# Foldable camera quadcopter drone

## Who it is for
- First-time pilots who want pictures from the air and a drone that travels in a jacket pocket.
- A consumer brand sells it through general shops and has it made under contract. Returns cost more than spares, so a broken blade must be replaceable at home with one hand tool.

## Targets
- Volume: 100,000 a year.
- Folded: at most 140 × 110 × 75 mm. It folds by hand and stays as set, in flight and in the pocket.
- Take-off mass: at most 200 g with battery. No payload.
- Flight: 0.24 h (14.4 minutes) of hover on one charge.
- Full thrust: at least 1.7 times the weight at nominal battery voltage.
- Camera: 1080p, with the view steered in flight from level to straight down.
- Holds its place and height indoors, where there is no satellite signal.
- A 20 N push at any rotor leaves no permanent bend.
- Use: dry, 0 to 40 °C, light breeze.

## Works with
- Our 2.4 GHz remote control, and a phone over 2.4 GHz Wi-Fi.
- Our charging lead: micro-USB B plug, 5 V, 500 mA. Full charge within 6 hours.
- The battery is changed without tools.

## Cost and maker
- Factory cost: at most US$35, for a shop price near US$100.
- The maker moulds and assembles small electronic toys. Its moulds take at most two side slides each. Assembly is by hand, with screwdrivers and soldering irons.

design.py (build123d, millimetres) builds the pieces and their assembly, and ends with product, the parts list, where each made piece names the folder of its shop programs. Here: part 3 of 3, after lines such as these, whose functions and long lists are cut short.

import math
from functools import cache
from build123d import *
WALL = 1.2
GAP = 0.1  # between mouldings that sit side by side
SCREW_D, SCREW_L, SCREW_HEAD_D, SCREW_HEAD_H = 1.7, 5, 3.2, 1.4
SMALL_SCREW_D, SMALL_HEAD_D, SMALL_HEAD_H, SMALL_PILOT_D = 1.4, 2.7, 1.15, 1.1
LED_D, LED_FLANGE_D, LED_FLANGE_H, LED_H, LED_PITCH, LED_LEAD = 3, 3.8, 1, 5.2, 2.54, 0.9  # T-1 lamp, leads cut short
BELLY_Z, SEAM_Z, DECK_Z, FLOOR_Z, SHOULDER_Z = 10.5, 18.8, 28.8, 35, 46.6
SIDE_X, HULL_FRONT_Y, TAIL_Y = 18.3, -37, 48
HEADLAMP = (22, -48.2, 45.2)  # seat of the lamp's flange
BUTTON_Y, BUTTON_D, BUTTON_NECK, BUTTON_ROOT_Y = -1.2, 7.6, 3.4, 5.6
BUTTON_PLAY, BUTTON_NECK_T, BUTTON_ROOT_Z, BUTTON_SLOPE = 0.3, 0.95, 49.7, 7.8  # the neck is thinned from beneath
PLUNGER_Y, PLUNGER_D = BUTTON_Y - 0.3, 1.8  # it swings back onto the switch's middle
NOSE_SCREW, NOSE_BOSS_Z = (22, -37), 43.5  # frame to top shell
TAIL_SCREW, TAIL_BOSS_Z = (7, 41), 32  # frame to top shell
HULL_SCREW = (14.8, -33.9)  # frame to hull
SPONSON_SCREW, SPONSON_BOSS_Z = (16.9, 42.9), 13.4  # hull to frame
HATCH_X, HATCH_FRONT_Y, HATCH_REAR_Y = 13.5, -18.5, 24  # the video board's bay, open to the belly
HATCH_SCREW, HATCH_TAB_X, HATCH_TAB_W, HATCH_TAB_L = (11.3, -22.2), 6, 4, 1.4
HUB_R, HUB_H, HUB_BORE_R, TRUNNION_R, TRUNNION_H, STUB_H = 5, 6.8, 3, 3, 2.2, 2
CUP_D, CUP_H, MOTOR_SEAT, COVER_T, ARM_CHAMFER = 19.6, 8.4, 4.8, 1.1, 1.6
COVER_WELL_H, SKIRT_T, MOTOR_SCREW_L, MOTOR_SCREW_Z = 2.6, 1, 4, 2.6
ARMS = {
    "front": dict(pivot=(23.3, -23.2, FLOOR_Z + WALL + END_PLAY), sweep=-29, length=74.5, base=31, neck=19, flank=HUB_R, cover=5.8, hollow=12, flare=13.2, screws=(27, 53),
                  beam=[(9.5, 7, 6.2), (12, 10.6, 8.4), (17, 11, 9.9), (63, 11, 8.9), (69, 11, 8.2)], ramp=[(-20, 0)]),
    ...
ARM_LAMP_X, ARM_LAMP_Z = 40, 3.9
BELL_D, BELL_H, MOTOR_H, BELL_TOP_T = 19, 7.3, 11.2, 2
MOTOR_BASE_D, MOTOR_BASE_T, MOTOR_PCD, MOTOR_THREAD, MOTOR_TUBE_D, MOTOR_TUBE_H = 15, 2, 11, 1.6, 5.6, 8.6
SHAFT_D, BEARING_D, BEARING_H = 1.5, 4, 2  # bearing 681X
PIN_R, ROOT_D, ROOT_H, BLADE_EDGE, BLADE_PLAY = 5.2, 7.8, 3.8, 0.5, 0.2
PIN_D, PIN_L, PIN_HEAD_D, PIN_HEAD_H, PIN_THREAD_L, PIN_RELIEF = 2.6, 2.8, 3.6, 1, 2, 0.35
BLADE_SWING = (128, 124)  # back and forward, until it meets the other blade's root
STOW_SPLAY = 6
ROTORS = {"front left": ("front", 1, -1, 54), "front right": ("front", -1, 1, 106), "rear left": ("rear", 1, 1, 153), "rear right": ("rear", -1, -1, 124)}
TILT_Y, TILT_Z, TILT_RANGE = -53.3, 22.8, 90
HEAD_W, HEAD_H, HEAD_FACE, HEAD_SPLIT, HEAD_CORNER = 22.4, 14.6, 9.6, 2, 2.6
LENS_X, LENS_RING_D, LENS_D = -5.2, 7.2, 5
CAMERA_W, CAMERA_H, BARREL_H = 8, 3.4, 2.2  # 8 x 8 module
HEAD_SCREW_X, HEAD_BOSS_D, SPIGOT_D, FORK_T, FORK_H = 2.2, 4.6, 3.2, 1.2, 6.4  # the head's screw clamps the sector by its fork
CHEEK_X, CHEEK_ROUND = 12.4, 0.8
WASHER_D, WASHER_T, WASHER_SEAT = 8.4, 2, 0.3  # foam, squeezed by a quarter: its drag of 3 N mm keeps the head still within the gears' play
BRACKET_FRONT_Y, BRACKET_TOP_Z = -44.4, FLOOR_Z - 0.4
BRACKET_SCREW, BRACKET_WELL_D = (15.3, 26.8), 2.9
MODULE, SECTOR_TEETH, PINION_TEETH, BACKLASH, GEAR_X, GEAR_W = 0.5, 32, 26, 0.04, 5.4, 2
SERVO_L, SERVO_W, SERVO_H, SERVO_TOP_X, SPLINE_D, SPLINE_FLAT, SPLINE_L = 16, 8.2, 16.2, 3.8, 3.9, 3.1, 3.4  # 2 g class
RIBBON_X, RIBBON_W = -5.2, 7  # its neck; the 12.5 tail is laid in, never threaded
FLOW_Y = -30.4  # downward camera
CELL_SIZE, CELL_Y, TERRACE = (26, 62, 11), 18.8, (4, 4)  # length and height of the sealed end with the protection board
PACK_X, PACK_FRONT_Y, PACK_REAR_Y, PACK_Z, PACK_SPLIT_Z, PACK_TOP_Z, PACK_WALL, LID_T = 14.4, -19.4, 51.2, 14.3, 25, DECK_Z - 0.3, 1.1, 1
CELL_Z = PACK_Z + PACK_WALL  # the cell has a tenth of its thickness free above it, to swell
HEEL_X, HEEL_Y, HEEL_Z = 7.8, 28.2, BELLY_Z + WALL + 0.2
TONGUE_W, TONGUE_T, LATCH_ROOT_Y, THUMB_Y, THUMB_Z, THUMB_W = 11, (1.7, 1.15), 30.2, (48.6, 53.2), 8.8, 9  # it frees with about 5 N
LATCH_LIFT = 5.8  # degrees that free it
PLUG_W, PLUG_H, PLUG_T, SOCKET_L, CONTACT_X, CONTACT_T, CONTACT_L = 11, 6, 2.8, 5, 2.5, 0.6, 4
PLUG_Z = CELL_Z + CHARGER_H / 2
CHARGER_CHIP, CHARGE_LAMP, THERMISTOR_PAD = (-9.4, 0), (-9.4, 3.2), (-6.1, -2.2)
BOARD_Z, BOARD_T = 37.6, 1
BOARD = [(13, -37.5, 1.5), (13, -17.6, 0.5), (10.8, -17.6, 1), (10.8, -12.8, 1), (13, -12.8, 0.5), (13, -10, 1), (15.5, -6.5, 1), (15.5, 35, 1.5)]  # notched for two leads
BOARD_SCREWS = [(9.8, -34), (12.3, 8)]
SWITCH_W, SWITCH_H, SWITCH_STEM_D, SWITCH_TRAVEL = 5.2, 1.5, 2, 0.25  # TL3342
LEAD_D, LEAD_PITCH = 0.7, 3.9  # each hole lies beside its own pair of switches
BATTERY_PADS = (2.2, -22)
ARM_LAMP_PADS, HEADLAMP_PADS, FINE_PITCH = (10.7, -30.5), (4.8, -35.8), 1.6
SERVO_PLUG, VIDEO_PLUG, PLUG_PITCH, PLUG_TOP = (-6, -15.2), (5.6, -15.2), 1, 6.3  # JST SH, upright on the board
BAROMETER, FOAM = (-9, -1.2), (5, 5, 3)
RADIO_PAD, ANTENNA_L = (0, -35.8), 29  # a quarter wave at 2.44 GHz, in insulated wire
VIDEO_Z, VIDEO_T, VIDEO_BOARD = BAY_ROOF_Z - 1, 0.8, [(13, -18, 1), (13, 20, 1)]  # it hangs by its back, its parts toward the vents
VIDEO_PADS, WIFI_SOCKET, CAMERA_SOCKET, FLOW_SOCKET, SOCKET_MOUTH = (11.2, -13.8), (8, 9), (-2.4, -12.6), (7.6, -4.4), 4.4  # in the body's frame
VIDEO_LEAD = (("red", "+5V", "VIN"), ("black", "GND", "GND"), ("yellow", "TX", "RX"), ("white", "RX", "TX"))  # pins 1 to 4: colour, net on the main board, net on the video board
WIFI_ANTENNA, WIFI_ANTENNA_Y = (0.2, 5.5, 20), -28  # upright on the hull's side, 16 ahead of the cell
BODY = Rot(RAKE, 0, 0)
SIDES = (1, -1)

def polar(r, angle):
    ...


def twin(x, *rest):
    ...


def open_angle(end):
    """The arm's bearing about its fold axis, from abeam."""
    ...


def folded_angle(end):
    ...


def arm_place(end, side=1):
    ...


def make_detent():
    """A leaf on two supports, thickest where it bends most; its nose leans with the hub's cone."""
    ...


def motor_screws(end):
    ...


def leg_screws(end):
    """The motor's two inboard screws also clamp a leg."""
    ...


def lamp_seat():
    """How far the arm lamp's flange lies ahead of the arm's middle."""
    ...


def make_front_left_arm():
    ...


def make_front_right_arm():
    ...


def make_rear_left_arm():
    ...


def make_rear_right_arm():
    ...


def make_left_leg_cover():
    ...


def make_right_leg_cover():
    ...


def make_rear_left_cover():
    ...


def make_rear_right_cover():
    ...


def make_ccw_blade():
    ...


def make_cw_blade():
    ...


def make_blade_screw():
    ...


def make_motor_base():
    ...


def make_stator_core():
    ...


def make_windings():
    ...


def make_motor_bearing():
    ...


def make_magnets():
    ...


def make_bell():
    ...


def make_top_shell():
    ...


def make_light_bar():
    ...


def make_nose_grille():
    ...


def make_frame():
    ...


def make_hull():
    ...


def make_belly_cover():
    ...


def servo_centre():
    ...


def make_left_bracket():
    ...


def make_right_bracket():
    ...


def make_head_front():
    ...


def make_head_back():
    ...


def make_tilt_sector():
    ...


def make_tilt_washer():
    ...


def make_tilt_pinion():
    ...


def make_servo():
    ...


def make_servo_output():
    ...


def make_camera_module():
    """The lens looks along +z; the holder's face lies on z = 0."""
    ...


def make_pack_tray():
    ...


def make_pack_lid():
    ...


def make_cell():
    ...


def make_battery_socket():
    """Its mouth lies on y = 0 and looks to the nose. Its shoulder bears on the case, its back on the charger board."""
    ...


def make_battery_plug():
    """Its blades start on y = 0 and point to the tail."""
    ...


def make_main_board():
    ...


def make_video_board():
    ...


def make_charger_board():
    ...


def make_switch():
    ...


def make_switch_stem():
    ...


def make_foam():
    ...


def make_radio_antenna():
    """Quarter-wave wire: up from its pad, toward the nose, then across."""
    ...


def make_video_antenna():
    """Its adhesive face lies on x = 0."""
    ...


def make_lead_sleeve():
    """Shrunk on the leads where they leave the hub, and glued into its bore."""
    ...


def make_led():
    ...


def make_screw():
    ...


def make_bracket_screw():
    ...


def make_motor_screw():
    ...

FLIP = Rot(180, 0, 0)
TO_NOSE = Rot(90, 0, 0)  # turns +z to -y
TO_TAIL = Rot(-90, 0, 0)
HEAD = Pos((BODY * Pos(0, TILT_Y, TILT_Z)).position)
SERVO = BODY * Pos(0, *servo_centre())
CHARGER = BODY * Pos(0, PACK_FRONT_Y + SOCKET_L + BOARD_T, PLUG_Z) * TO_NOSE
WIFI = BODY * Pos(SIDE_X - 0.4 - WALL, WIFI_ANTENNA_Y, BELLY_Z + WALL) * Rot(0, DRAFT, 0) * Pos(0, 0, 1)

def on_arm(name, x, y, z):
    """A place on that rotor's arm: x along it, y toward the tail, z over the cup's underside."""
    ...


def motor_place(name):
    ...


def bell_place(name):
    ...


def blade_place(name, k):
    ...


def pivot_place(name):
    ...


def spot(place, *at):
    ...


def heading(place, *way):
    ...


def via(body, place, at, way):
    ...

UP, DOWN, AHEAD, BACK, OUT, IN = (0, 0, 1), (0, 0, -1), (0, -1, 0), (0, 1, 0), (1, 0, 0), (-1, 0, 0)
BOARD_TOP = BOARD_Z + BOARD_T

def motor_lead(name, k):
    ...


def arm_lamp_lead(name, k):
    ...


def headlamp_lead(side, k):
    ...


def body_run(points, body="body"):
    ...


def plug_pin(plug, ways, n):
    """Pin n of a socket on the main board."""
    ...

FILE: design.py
def video_pad(n):
    """The video board's hole for the wire from pin n, in the body's frame."""
    return VIDEO_PADS[0], VIDEO_PADS[1] + (n - (len(VIDEO_LEAD) + 1) / 2) * FINE_PITCH


def to_plug(plug, ways, n):
    """Up through the frame's window and the board's notch, and down into the socket."""
    (x, y), side, notch, spread = plug_pin(plug, ways, n), math.copysign(1, plug[0]), BOARD[2][0], 0.55 * (n - (ways + 1) / 2)
    return [((side * (notch - 0.5), y - 1 + spread, FLOOR_Z), UP), ((side * (notch + 1), y + spread, BOARD_TOP), UP), ((side * (notch - 1.5), y + spread, BOARD_TOP + PLUG_TOP + 2.2), (-side, 0, 0)),
            ((x, y, BOARD_TOP + PLUG_TOP), DOWN), ((x, y, BOARD_TOP), DOWN)]


def servo_lead(n):
    (y, z), (x, _) = servo_centre(), plug_pin(SERVO_PLUG, 3, n)
    return body_run([((x, y + SERVO_L - SERVO_W / 2, z + 2), BACK), ((x, -23.4, z + 3.6), (0, 1, 1)), *to_plug(SERVO_PLUG, 3, n)])


def video_lead(n):
    (x, y), face, lane = video_pad(n), VIDEO_Z - VIDEO_T, 7.7 - 0.55 * n
    return body_run([((x, y, face), DOWN), ((x - 1.4, y - 0.5, face - 1.2), (-1, -0.6, 0)), ((lane, -20.5, face - 0.4), (0, -1, 0.7)), ((lane, -24.3, 14.6), (0, -1, 1)), ((lane, -26.4, 18.5), UP),
                     ((lane, -26.4, 26), UP), *to_plug(VIDEO_PLUG, len(VIDEO_LEAD), n)])


def camera_ribbon():
    """It arches from the module's upper edge to the tilt axis, where the tilt hardly changes its length."""
    (x, y), back = CAMERA_SOCKET, 0.4 + WALL + CAMERA_H - HEAD_FACE
    arch = [via("camera head", HEAD, (RIBBON_X, *at), (0, *way)) for at, way in (((back, 3.2), (1, 1)), ((-1, 4.8), (1, 0)), ((1.2, 2.6), (0, -1)), ((0, 0.4), (0, -1)))]
    return arch + body_run([((RIBBON_X, TILT_Y + 6.3, TILT_Z - 2.3), (0, 1, -0.35)), ((RIBBON_X, BRACKET_FRONT_Y + 0.6, 18.4), (0, 1, -0.2)), ((RIBBON_X, -35, 18.3), BACK), ((x - 1.2, -25.4, 16.1), (0.1, 1, -0.4)),
                            ((x, -23, 11), DOWN), ((x, -21, 8.8), BACK), ((x, y - SOCKET_MOUTH, VIDEO_Z - VIDEO_T - 0.6), BACK)])


def wiring():
    face, plug_y, terrace = VIDEO_Z - VIDEO_T, PACK_FRONT_Y - GAP - WALL - PLUG_T / 2, (CELL_Y - CELL_SIZE[1] / 2 + 2.6, CELL_Z + TERRACE[1])
    from_cell = lambda x, at: [via("battery", BODY, (x, *terrace), UP), via("battery", CHARGER, at, UP)]
    runs = [(LEAD_D, colour, motor_lead(name, k)) for name in ROTORS for k, colour in ((-1, "red"), (0, "black"), (1, "white"))]
    for k, colour in ((1, "red"), (-1, "black")):
        runs += [(0.4, colour, arm_lamp_lead(name, k)) for name in ROTORS if "front" in name]
        runs += [(0.4, colour, headlamp_lead(side, k)) for side in SIDES]
        # the plug is soldered to the board on the bench; the bow in its leads lets it be seated first
        runs.append((1.8, colour, body_run([((k * CONTACT_X, plug_y, PLUG_Z + PLUG_H / 2), UP), ((k * CONTACT_X, plug_y - 0.6, 28), UP), ((k * CONTACT_X, plug_y + 4.5, 32.6), UP),
                                           ((k * BATTERY_PADS[0], BATTERY_PADS[1], BOARD_Z), UP)])))
        runs.append((1.8, colour, from_cell(k * CONTACT_X, (k * CONTACT_X, 0, -1))))
    runs.append((0.4, "white", from_cell(THERMISTOR_PAD[0], (*THERMISTOR_PAD, 0))))
    runs += [(0.5, colour, servo_lead(n)) for n, colour in enumerate(("brown", "red", "orange"), 1)]
    runs += [(0.5, colour, video_lead(n)) for n, (colour, *_) in enumerate(VIDEO_LEAD, 1)]
    runs.append((0.2, "amber", camera_ribbon()))
    runs.append((0.2, "amber", body_run([((2.2, FLOW_Y + CAMERA_W / 2, BELLY_Z + WALL + CAMERA_H - 0.2), BACK), ((3, -22, 12.2), (0.1, 1, -1)), ((4.4, -17, 8.6), (0.3, 1, 0)),
                                         ((FLOW_SOCKET[0], FLOW_SOCKET[1] - SOCKET_MOUTH, face - 0.6), BACK)])))
    x, y = WIFI_SOCKET
    coax = body_run([((x, y, face), DOWN), ((x, y - 3, face - 2), AHEAD), ((x, -3, 8.6), AHEAD), ((x - 0.2, -18.5, 8.6), AHEAD), ((x - 0.2, -25, 12.8), (0, -1, 0.5)), ((x + 3, WIFI_ANTENNA_Y, 13.4), OUT)])
    runs.append((0.8, "grey", [*coax, via("body", WIFI, (-WIFI_ANTENNA[0], 0, 1.5), OUT)]))
    return [{"d": d, "finish": f"{colour} plastic", "through": through} for d, colour, through in runs]


# ================================================================ motion and order
def stowed(name):
    """Rotor and blades turned so that both blades lie along the arm."""
    end, side, turn, angle = ROTORS[name]
    sweep = ARMS[end]["sweep"]
    along = 90 - side * (90 - sweep - 180 + math.copysign(STOW_SPLAY, sweep))
    return {f"{name} rotor": round(turn * (along - 90 - angle)) % 360, f"{name} blade 1": 90, f"{name} blade 2": -90}


def fold_range(name):
    end = ROTORS[name][0]
    return round(abs(folded_angle(end) - open_angle(end)), 1)


def button_travel():
    return round(math.degrees((BUTTON_PLAY + SWITCH_TRAVEL) / (BUTTON_ROOT_Y - PLUNGER_Y + PLUNGER_D / 2)), 1)


def blade_copy(name, k):
    turn = ROTORS[name][2]
    mates = [other for other, rotor in ROTORS.items() if rotor[2] == turn]
    return f"Propeller blade {'CCW' if turn > 0 else 'CW'}-{2 * mates.index(name) + k + 1}"


def copies(piece, first, count=1):
    return [f"{piece}-{n}" for n in range(first, first + count)]


if __name__ == "__main__":
    screw, motor_screw, bracket_screw, blade_screw, led = make_screw(), make_motor_screw(), make_bracket_screw(), make_blade_screw(), make_led()
    motor_base, core, windings, bearing, bell, magnets = make_motor_base(), make_stator_core(), make_windings(), make_motor_bearing(), make_bell(), make_magnets()
    detent, sleeve, camera, cw_blade, ccw_blade = make_detent(), make_lead_sleeve(), make_camera_module(), make_cw_blade(), make_ccw_blade()
    assembly = Compound(children=[
        BODY * make_hull(),  # Lower hull-1
        BODY * make_belly_cover(),  # Belly cover-1
        *[BODY * Pos(*at, BELLY_Z - WALL) * FLIP * screw for at in twin(*HATCH_SCREW)],  # Belly screw
        BODY * make_frame(),  # Middle frame-1

        BODY * make_top_shell(),  # Top shell-1
        BODY * make_nose_grille(),  # Nose grille-1
        BODY * make_light_bar(),  # Light bar-1
        *[BODY * Pos(at) * TO_NOSE * Pos(0, 0, -LED_FLANGE_H) * led for at in twin(*HEADLAMP)],  # Headlamp
        *[pivot_place(name) * detent for name in ROTORS],  # Detent leaf
        arm_place("front", 1) * make_front_left_arm(),  # Front left arm-1
        arm_place("front", -1) * make_front_right_arm(),  # Front right arm-1
        arm_place("rear", 1) * make_rear_left_arm(),  # Rear left arm-1
        arm_place("rear", -1) * make_rear_right_arm(),  # Rear right arm-1
        arm_place("front", 1) * make_left_leg_cover(),  # Left leg cover-1
        arm_place("front", -1) * make_right_leg_cover(),  # Right leg cover-1
        arm_place("rear", 1) * make_rear_left_cover(),  # Rear left cover-1
        arm_place("rear", -1) * make_rear_right_cover(),  # Rear right cover-1
        *[on_arm(name, ARM_LAMP_X, LED_FLANGE_H + 0.05 - lamp_seat(), ARM_LAMP_Z) * Rot(90 * side, 0, 0) * led for name, (end, side, *_) in ROTORS.items() if end == "front"],  # Arm lamp
        *[on_arm(name, x, 0, COVER_WELL_H - COVER_T) * FLIP * screw for name, (end, *_) in ROTORS.items() for x in ARMS[end]["screws"]],  # Cover screw
        *[pivot_place(name) * Pos(0, 0, HUB_H + TRUNNION_H) * sleeve for name in ROTORS],  # Lead sleeve
        *[motor_place(name) * motor_base for name in ROTORS],  # Motor base
        *[motor_place(name) * core for name in ROTORS],  # Motor stator
        *[motor_place(name) * windings for name in ROTORS],  # Motor windings
        *[motor_place(name) * Pos(0, 0, z) * bearing for name in ROTORS for z in (0.6, MOTOR_TUBE_H - BEARING_H)],  # Motor bearing
        *[bell_place(name) * bell for name in ROTORS],  # Motor bell
        *[bell_place(name) * magnets for name in ROTORS],  # Motor magnets
        *[on_arm(name, x, y, MOTOR_SCREW_Z) * FLIP * motor_screw for name, (end, *_) in ROTORS.items() for x, y in motor_screws(end)],  # Motor screw
        *[blade_place(name, k) * cw_blade for name, rotor in ROTORS.items() for k in (0, 1) if rotor[2] < 0],  # Propeller blade CW
        *[blade_place(name, k) * ccw_blade for name, rotor in ROTORS.items() for k in (0, 1) if rotor[2] > 0],  # Propeller blade CCW
        *[blade_place(name, k) * blade_screw for name in ROTORS for k in (0, 1)],  # Shoulder screw, locking patch
        BODY * make_left_bracket(),  # Left camera bracket-1
        BODY * make_right_bracket(),  # Right camera bracket-1
        *[BODY * Pos(x, HULL_FRONT_Y - WALL, z) * TO_NOSE * bracket_screw for x, z in twin(*BRACKET_SCREW)],  # Bracket screw
        SERVO * make_servo(),  # Tilt servo-1
        SERVO * make_servo_output(),  # Tilt servo output-1
        SERVO * make_tilt_pinion(),  # Tilt pinion-1
        HEAD * make_tilt_sector(),  # Tilt sector gear-1
        BODY * Pos(-CHEEK_X - WASHER_SEAT, TILT_Y, TILT_Z) * Rot(0, 90, 0) * make_tilt_washer(),  # Tilt washer-1
        HEAD * make_head_front(),  # Camera head front-1
        HEAD * make_head_back(),  # Camera head back-1
        HEAD * Pos(HEAD_SCREW_X, WALL, 0) * TO_TAIL * screw,  # Head screw-1
        HEAD * Pos(LENS_X, 0.4 + WALL - HEAD_FACE, 0) * TO_NOSE * camera,  # Front camera-1
        BODY * Pos(0, FLOW_Y, BELLY_Z + WALL) * FLIP * camera,  # Flow camera-1
        BODY * Pos(0, 0, BOARD_Z) * make_main_board(),  # Main board-1
        BODY * Pos(0, BUTTON_Y, BOARD_TOP) * make_switch(),  # Power switch-1
        BODY * Pos(0, BUTTON_Y, BOARD_TOP) * make_switch_stem(),  # Power switch stem-1
        BODY * Pos(*BAROMETER, BOARD_Z + BOARD_T) * make_foam(),  # Barometer foam-1
        BODY * Pos(0, 0, VIDEO_Z) * Rot(0, 180, 0) * make_video_board(),  # Video board-1
        WIFI * make_video_antenna(),  # Video antenna-1
        BODY * Pos(*RADIO_PAD, BOARD_Z + BOARD_T) * make_radio_antenna(),  # Radio antenna-1
        *[BODY * Pos(*at, BOARD_Z + BOARD_T) * screw for place in BOARD_SCREWS for at in twin(*place)],  # Board screw
        *[BODY * Pos(*at, FLOOR_Z + WALL) * screw for at in twin(*HULL_SCREW)],  # Frame screw
        *[BODY * Pos(*at, SPONSON_BOSS_Z - WALL) * FLIP * screw for at in twin(*SPONSON_SCREW)],  # Hull screw
        *[BODY * Pos(*at, z - WALL) * FLIP * screw for place, z in ((NOSE_SCREW, NOSE_BOSS_Z), (TAIL_SCREW, TAIL_BOSS_Z)) for at in twin(*place)],  # Shell screw
        BODY * Pos(0, PACK_FRONT_Y - GAP - WALL, PLUG_Z) * make_battery_plug(),  # Battery plug-1
        BODY * make_pack_tray(),  # Battery tray-1
        BODY * make_pack_lid(),  # Battery lid-1
        BODY * Pos(0, CELL_Y, CELL_Z) * make_cell(),  # Battery cell-1
        BODY * Pos(0, PACK_FRONT_Y, PLUG_Z) * make_battery_socket(),  # Battery socket-1
        CHARGER * make_charger_board(),  # Charger board-1
    ])

    BLACK, STEEL = "#26262a plastic", "blackened steel"
    MOTOR = "brushless outrunner motor 1504, 4300 KV, 0.14 ohm between leads, 3.7 V, 5 A, shaft 1.5"
    SERVO_NAME = "sub-micro servo 2 g with potentiometer, 3.7 V, 0.02 N m"
    SWITCH = "tactile push switch TL3342, surface mount, 12 V 50 mA, 1.6 N"
    CONNECTOR = "2-pole polarised blade battery connector 20 A"
    moulded = lambda name, material="ABS", finish=BLACK, **more: {name: {"folder": name.lower().replace(" ", "_"), "material": material, "finish": finish, **more}}
    forming = lambda d, pitch: {"bought": f"thread-forming pan head screw {d} x {SCREW_L} for plastics, cross recess", "material": "steel", "finish": STEEL,
                                "threads": [{"male": True, "d": d, "pitch": -pitch, "from": [0, 0, 0], "to": [0, 0, -SCREW_L]}]}
    tapped = lambda x, y, start, end: {"male": False, "d": MOTOR_THREAD, "pitch": 0.35, "from": [x, y, start], "to": [x, y, end]}
    body_up, body_down, body_ahead, body_back = (heading(BODY, *way) for way in (UP, DOWN, AHEAD, BACK))
    put = lambda what, way=None, travel=20: {"put": what if isinstance(what, list) else [what], **({"from": list(way), "travel": travel} if way else {})}

    bodies, joints, stops, drives, arm_groups, blade_steps = {"body": ["Lower hull-1"]}, [], [], [], [], []
    for n, (name, (end, side, turn, _)) in enumerate(ROTORS.items(), 1):
        arm = f"{name.capitalize()} arm-1"
        cover = f"{name.split()[1].capitalize()} leg cover-1" if end == "front" else f"{name.capitalize()} cover-1"
        stator, rotor = [f"Motor base-{n}", f"Motor stator-{n}", f"Motor windings-{n}", *copies("Motor bearing", 2 * n - 1, 2)], [f"Motor bell-{n}", f"Motor magnets-{n}"]
        base_screws, cover_screws, pins, lamp = copies("Motor screw", 3 * n - 2, 3), copies("Cover screw", 2 * n - 1, 2), copies("Shoulder screw, locking patch", 2 * n - 1, 2), copies("Arm lamp", n, end == "front")
        bodies[f"{name} arm"] = [arm, cover, *stator, *base_screws, *cover_screws, *lamp, f"Lead sleeve-{n}"]
        bodies[f"{name} rotor"] = [*rotor, *pins]
        behind = name.replace("front", "rear")
        first = {**stowed(behind), f"{behind} fold": fold_range(behind)} if end == "front" else {}
        # a greased plain bearing; the detent's steep flanks hold it with about 0.1 N m, and with 0.06 once the preload has crept away; flight asks 0.02
        joints.append({"name": f"{name} fold", "type": "hinge", "on": "body", "moves": f"{name} arm", "at": spot(pivot_place(name), 0, 0, HUB_H / 2),
                       "axis": body_up if side * folded_angle(end) > 0 else body_down, "range": [0, fold_range(name)], "holds_by": [f"Detent leaf-{n}", arm], "after": {**first, **stowed(name)}})
        stops += [{"joint": f"{name} fold", "at": at, "between": [arm, "Middle frame-1" if end == "front" else "Lower hull-1"]} for at in (0, fold_range(name))]
        joints.append({"name": f"{name} rotor", "type": "hinge", "on": f"{name} arm", "moves": f"{name} rotor", "at": spot(motor_place(name), 0, 0, MOTOR_H / 2), "axis": [0, 0, turn]})
        # with its blades: hover at 7350 rpm and 2.3 A; its controller limits it to 10700 rpm and 4.5 A, which lifts 2.1 times the weight (1.9 times at 3.7 V)
        drives.append({"joint": f"{name} rotor", "by": [f"Motor stator-{n}", f"Motor bell-{n}"], "rated": 0.006, "peak": 0.01, "speed": 64000, "brake": False})
        swing = sorted((-turn * BLADE_SWING[0], turn * BLADE_SWING[1]))
        for k in (0, 1):
            blade = f"{name} blade {k + 1}"
            bodies[blade] = [blade_copy(name, k)]
            joints.append({"name": blade, "type": "hinge", "on": f"{name} rotor", "moves": blade, "at": spot(blade_place(name, k), 0, 0, PIN_L / 2), "axis": [0, 0, 1],
                           "range": swing, "holds_by": "load"})
            stops += [{"joint": blade, "at": at, "between": [blade_copy(name, k), blade_copy(name, 1 - k)]} for at in swing]
        in_cup = len(base_screws) - len(leg_screws(end))
        arm_groups.append({"group": f"{name} arm", "steps": [put(arm), put([*stator, *rotor], UP), put(base_screws[:in_cup], DOWN, 10), put(f"Lead sleeve-{n}", body_down, 12),
                                                             *([{"put": lamp, "path": [[4.25 * v for v in heading(arm_place(end, side), 0, side, 0)], [0, 0, -15]]}] if lamp else []),
                                                             put(cover, DOWN), put(cover_screws + base_screws[in_cup:], DOWN, 40)]})
        blade_steps += [put([blade_copy(name, k) for k in (0, 1)], UP, 10), put(pins, UP, 10)]

    bodies["camera head"] = ["Camera head front-1", "Camera head back-1", "Tilt sector gear-1", "Head screw-1", "Front camera-1"]
    bodies["servo shaft"] = ["Tilt servo output-1", "Tilt pinion-1"]
    bodies["switch stem"] = ["Power switch stem-1"]
    bodies["battery"] = ["Battery tray-1", "Battery lid-1", "Battery cell-1", "Battery socket-1", "Charger board-1"]
    joints += [
        {"name": "camera tilt", "type": "hinge", "on": "body", "moves": "camera head", "at": spot(HEAD, 0, 0, 0), "axis": [1, 0, 0], "range": [0, TILT_RANGE]},
        {"name": "servo shaft", "type": "hinge", "on": "body", "moves": "servo shaft", "at": spot(SERVO, SERVO_TOP_X, 0, 0), "axis": [1, 0, 0]},  # it turns 111 of the servo's 180 degrees
        {"name": "power switch", "type": "slide", "on": "body", "moves": "switch stem", "at": spot(BODY, 0, BUTTON_Y, BOARD_TOP + SWITCH_H / 2), "axis": body_down, "range": [0, SWITCH_TRAVEL]},
        {"name": "battery", "type": "slide", "on": "body", "moves": "battery", "at": spot(BODY, 0, CELL_Y, PLUG_Z), "axis": body_back, "range": [0, 72], "comes_out": True,
         "after": {"battery latch": LATCH_LIFT}, "holds_by": ["battery latch", "Lower hull-1"]},
    ]
    stops.append({"joint": "battery", "at": 0, "between": ["Battery tray-1", "Lower hull-1"]})
    drives.append({"joint": "camera tilt", "by": ["Tilt servo-1", "Tilt servo output-1"], "rated": 0.01, "peak": 0.022, "speed": 60, "brake": False})
    spun = lambda turns: {f"{name} rotor": 360 * turns + stowed(name)[f"{name} rotor"] for name in ROTORS}
    folds = lambda end, part: {f"{name} fold": part * fold_range(name) for name in ROTORS if end in name}
    blades = lambda part: {joint: part * angle for name in ROTORS for joint, angle in stowed(name).items() if "blade" in joint}

    product = {
        "name": "Folding camera quadcopter drone",
        "yearly": 100000,
        "balances": True,
        "pieces": {
            **moulded("Lower hull"), **moulded("Belly cover"), **moulded("Middle frame"), **moulded("Top shell"), **moulded("Nose grille"),
            **moulded("Light bar", "PC", "#58b8f0 plastic"),
            **moulded("Front left arm"), **moulded("Front right arm"), **moulded("Rear left arm"), **moulded("Rear right arm"),
            **moulded("Left leg cover"), **moulded("Right leg cover"), **moulded("Rear left cover"), **moulded("Rear right cover"),
            **moulded("Detent leaf", "acetal (POM)", flexible=True),
            **moulded("Propeller blade CW", "PA6", "#3a3a3e plastic"), **moulded("Propeller blade CCW", "PA6", "#3a3a3e plastic"),
            **moulded("Left camera bracket"), **moulded("Right camera bracket"), **moulded("Camera head front"), **moulded("Camera head back"),
            **moulded("Tilt pinion", "acetal (POM)"), **moulded("Tilt sector gear", "acetal (POM)"),
            **moulded("Battery tray"), **moulded("Battery lid"),
            "Shoulder screw, locking patch": {"folder": "shoulder_screw", "material": "cold-heading steel C10C", "finish": STEEL,
                               "threads": [{"male": True, "d": MOTOR_THREAD, "pitch": 0.35, "from": [0, 0, -PIN_RELIEF], "to": [0, 0, -PIN_THREAD_L]}]},
            "Main board": {"folder": "main_board", "material": "FR4", "finish": "green"},
            "Video board": {"folder": "video_board", "material": "FR4", "finish": "green"},
            "Charger board": {"folder": "charger_board", "material": "FR4", "finish": "green"},
            "Tilt washer": {"folder": "tilt_washer", "material": "foam", "finish": "black foam"},
            "Barometer foam": {"folder": "barometer_foam", "material": "foam", "finish": "black foam"},
            "Motor base": {"bought": MOTOR, "material": "aluminium", "finish": "black anodised", "grams": 0.9, "threads": [tapped(*polar(MOTOR_PCD / 2, 120 * k), 0, MOTOR_BASE_T) for k in range(3)]},
            "Motor stator": {"bought": MOTOR, "material": "silicon steel", "finish": "steel", "grams": 2.3},
            "Motor windings": {"bought": MOTOR, "material": "copper", "finish": "copper", "grams": 1.6},
            "Motor bearing": {"bought": MOTOR, "material": "bearing steel", "finish": "steel", "grams": 0.14},
            "Motor bell": {"bought": MOTOR, "material": "aluminium and steel", "finish": "chrome", "grams": 3.1, "threads": [tapped(x, 0, MOTOR_H - PIN_RELIEF, MOTOR_H - BELL_TOP_T) for x, _ in twin(PIN_R, 0)]},
            "Motor magnets": {"bought": MOTOR, "material": "NdFeB", "finish": "nickel", "grams": 1.3},
            "Tilt servo": {"bought": SERVO_NAME, "material": "plastic", "finish": "#2a4a9a plastic", "grams": 2.1},
            "Tilt servo output": {"bought": SERVO_NAME, "material": "acetal", "finish": "white plastic", "grams": 0.1},
            "Power switch": {"bought": SWITCH, "material": "plastic and steel", "finish": "steel", "grams": 0.07},
            "Power switch stem": {"bought": SWITCH, "material": "brass", "finish": "brass", "grams": 0.02},
            "Front camera": {"bought": "CMOS camera module 1080p with JPEG encoder, 8 x 8, 24-way ribbon 70 long", "material": "plastic and glass", "finish": "#5a2048 plastic", "grams": 0.6},
            "Flow camera": {"bought": "CMOS optical flow camera module VGA, 8 x 8, 8-way ribbon", "material": "plastic and glass", "finish": "black plastic", "grams": 0.5},
            "Headlamp": {"bought": "white lamp LED, 3 mm, 3 V 10 mA, leads cut short", "material": "epoxy", "finish": "white plastic", "grams": 0.1},
            "Arm lamp": {"bought": "blue lamp LED, 3 mm, 3 V 10 mA, leads cut short", "material": "epoxy", "finish": "#2f6bff plastic", "grams": 0.1},
            "Lead sleeve": {"bought": "heat-shrink sleeve 3.2, strain relief of the arm's leads", "material": "polyolefin", "finish": "black rubber", "grams": 0.02},
            "Radio antenna": {"bought": "2.4 GHz quarter-wave wire antenna", "material": "copper", "finish": "grey plastic", "grams": 0.1},
            "Video antenna": {"bought": "self-adhesive Wi-Fi film antenna 20 x 5.5, on a 0.8 coaxial lead with U.FL plug", "material": "copper on polyimide", "finish": "black plastic", "grams": 0.06},
            "Battery cell": {"bought": "lithium polymer pouch cell 112662, 3.7 V, 1.8 Ah, 15 C, with protection board and thermistor", "material": "lithium polymer", "finish": "aluminium", "grams": 38},
            "Battery plug": {"bought": CONNECTOR + ", plug", "material": "nylon and plated brass", "finish": "black plastic", "grams": 0.6},
            "Battery socket": {"bought": CONNECTOR + ", socket", "material": "nylon and plated brass", "finish": "black plastic", "grams": 0.5},
            "Motor screw": {"bought": f"pan head machine screw M1.6 x {MOTOR_SCREW_L}, cross recess, pre-applied locking patch", "material": "steel", "finish": STEEL,
                            "threads": [{"male": True, "d": MOTOR_THREAD, "pitch": 0.35, "from": [0, 0, 0], "to": [0, 0, -MOTOR_SCREW_L]}]},
            "Bracket screw": forming(SMALL_SCREW_D, 0.5),
            **{f"{where} screw": forming(SCREW_D, 0.6) for where in ("Belly", "Cover", "Head", "Board", "Frame", "Hull", "Shell")},
        },
        "bodies": bodies,
        "joins": [
            ["Light bar-1", "Top shell-1", "glue"], *([lamp, "Nose grille-1", "glue"] for lamp in copies("Headlamp", 1, 2)),
            ["Arm lamp-1", "Front left arm-1", "glue"], ["Arm lamp-2", "Front right arm-1", "glue"],
            *([f"Lead sleeve-{n}", f"{name.capitalize()} arm-1", "glue"] for n, name in enumerate(ROTORS, 1)),
            ["Left camera bracket-1", "Right camera bracket-1", "glue"], ["Tilt servo-1", "Right camera bracket-1", "glue"],
            ["Front camera-1", "Camera head front-1", "glue"], ["Flow camera-1", "Lower hull-1", "glue"], ["Battery plug-1", "Lower hull-1", "glue"],
            ["Video board-1", "Lower hull-1", "glue"], ["Video antenna-1", "Lower hull-1", "glue"], ["Battery cell-1", "Battery tray-1", "glue"],  # double-sided tape
            ["Barometer foam-1", "Top shell-1", "glue"], ["Tilt washer-1", "Right camera bracket-1", "glue"],  # self-adhesive on that side only
            ["Power switch-1", "Main board-1", "solder"], ["Radio antenna-1", "Main board-1", "solder"], ["Battery socket-1", "Charger board-1", "solder"],
            ["Battery lid-1", "Battery tray-1", "glue"],  # solvent cement along the rim
        ],
        "joints": joints,
        "stops": stops,
        "couples": [{"follows": "servo shaft", "drive": "camera tilt", "ratio": -SECTOR_TEETH / PINION_TEETH, "between": ["Tilt pinion-1", "Tilt sector gear-1"]}],
        "followers": [{"joint": "power switch", "between": ["Power switch stem-1", "power button"], "toward": -1}],
        "limbs": [  # each bends along its length, not about one line
            {"name": "battery latch", "of": "Battery tray-1", "box": [[-TONGUE_W / 2 - 0.5, LATCH_ROOT_Y, THUMB_Z - 2], [TONGUE_W / 2 + 0.5, THUMB_Y[1] + 0.4, HEEL_Z + TONGUE_T[0] + 0.3]],
             "at": [0, LATCH_ROOT_Y, HEEL_Z + TONGUE_T[0] / 2], "axis": [1, 0, 0], "range": [0, LATCH_LIFT]},
            {"name": "power button", "of": "Top shell-1", "box": [[-BUTTON_D / 2 - 0.1, BUTTON_Y - BUTTON_D / 2 - 0.1, BOARD_TOP], [BUTTON_D / 2 + 0.1, BUTTON_ROOT_Y, 52]],
             "at": [0, BUTTON_ROOT_Y, BUTTON_ROOT_Z - BUTTON_NECK_T / 2], "axis": [1, 0, 0], "range": [0, button_travel()]},
        ],
        "drives": drives,
        # Rails: VBAT, 3.7 V from the cell through the blade connector, about 6 A in hover and 18 A at most, feeds the four bridges and the lamps at all times,
        # and through a high-side switch the servo and a 5 V step-up converter for the video board, which works down to 2 V.
        # The pack is charged outside the aircraft, at 0.4 A from its own micro-USB socket and charger, which reads the thermistor.
        # 2.8 V for the four motor controllers is on whenever the pack is in, so that their gate pins never see the cell unpowered; asleep they draw 0.1 mA with their regulator.
        # 2.8 V, 0.3 A from a second regulator, which the power button wakes and the flight controller holds on, feeds that controller, sensors and radio.
        # The video board steps its 5 V down to 3.3 V (0.4 A), and makes 2.8 V and 1.5 V from that.
        # Each motor: its own three-phase bridge and controller, which cuts it when the back EMF fails; three soldered leads through the hub; no encoder or brake.
        # Servo: a timer pin, 3-way lead and plug. Video board: serial port, 4-way lead with a plug at the main board. Cameras: a ribbon each to the video board.
        # Lamps: a soldered pair each, all switched by one transistor. Gyro and barometer: on the main board's I2C bus. Stop: firmware, or pull the battery.
        "cables": wiring(),
        "order": [
            put("Lower hull-1"), put("Flow camera-1", body_up, 30), put("Video antenna-1", body_up, 30), put("Video board-1", body_down),
            *arm_groups,
            put("@rear left arm", body_up, 30), put("@rear right arm", body_up, 30), put(copies("Detent leaf", 3, 2), body_up, 30),
            put("Middle frame-1", body_up, 30), put(copies("Frame screw", 1, 2), body_up), put(copies("Hull screw", 1, 2), body_down),
            {"group": "head", "steps": [put("Camera head front-1"), put("Front camera-1", BACK), put("Tilt sector gear-1", BACK), put("Camera head back-1", BACK), put("Head screw-1", BACK)]},
            {"group": "camera", "steps": [put("Right camera bracket-1"), put("Tilt washer-1", OUT), put(["Tilt servo-1", "Tilt servo output-1"], OUT, 25), put("@head", OUT, 40), put("Tilt pinion-1", OUT), put("Left camera bracket-1", OUT)]},
            put("@camera", body_ahead, 45), put(copies("Bracket screw", 1, 2), body_ahead, 30),
            put("@front left arm", body_up), put("@front right arm", body_up), put(copies("Detent leaf", 1, 2), body_up),
            {"group": "board", "steps": [put("Main board-1"), put(["Power switch-1", "Power switch stem-1"], body_up, 5), put("Radio antenna-1", body_up, 5)]},
            put("Battery plug-1", body_up, 30), put("@board", body_up), put(copies("Board screw", 1, 4), body_up),
            {"group": "nose", "steps": [put("Nose grille-1"), put(copies("Headlamp", 1, 2), body_back)]}, put("@nose", body_up),
            {"group": "top", "steps": [put("Top shell-1"), put("Light bar-1", body_down), put("Barometer foam-1", body_down)]}, put("@top", body_up, 30), put(copies("Shell screw", 1, 4), body_down, 40),
            # the ribbons and the antenna's lead are plugged in through the open bay; nothing hangs on the cover
            {**put("Belly cover-1"), "turn": {"at": spot(BODY, 0, HATCH_REAR_Y, BELLY_Z + WALL), "axis": [1, 0, 0], "angle": 8}, "path": [spot(BODY, 0, -2, -0.2), spot(BODY, 0, 0, -20)]},
            put(copies("Belly screw", 1, 2), body_down),
            {"group": "charger", "steps": [put("Charger board-1"), put("Battery socket-1", body_ahead, 10)]},
            {"group": "pack", "steps": [put("Battery tray-1"), put("@charger", body_up), put("Battery cell-1", body_up), put("Battery lid-1", body_up)]}, put("@pack", body_back, 80),
            *blade_steps,
        ],
        "show": [
            {"light": True, "move": spun(2), "seconds": 1, "steady": True},
            {"move": {**spun(5), "camera tilt": TILT_RANGE}, "seconds": 1.2, "steady": True},
            {"move": {**spun(8), "camera tilt": 0}, "seconds": 1.2, "steady": True},
            {"move": blades(1), "seconds": 0.5}, {"move": folds("rear", 1), "seconds": 0.8}, {"move": folds("front", 1), "seconds": 0.8},
            {"move": folds("front", 0), "seconds": 0.6}, {"move": folds("rear", 0), "seconds": 0.6}, {"move": {**blades(0), **spun(9)}, "seconds": 0.6},
        ],
        "spec": {"grams": 181, "volts": 3.7, "watts": 22, "run_hours": 0.24},
    }
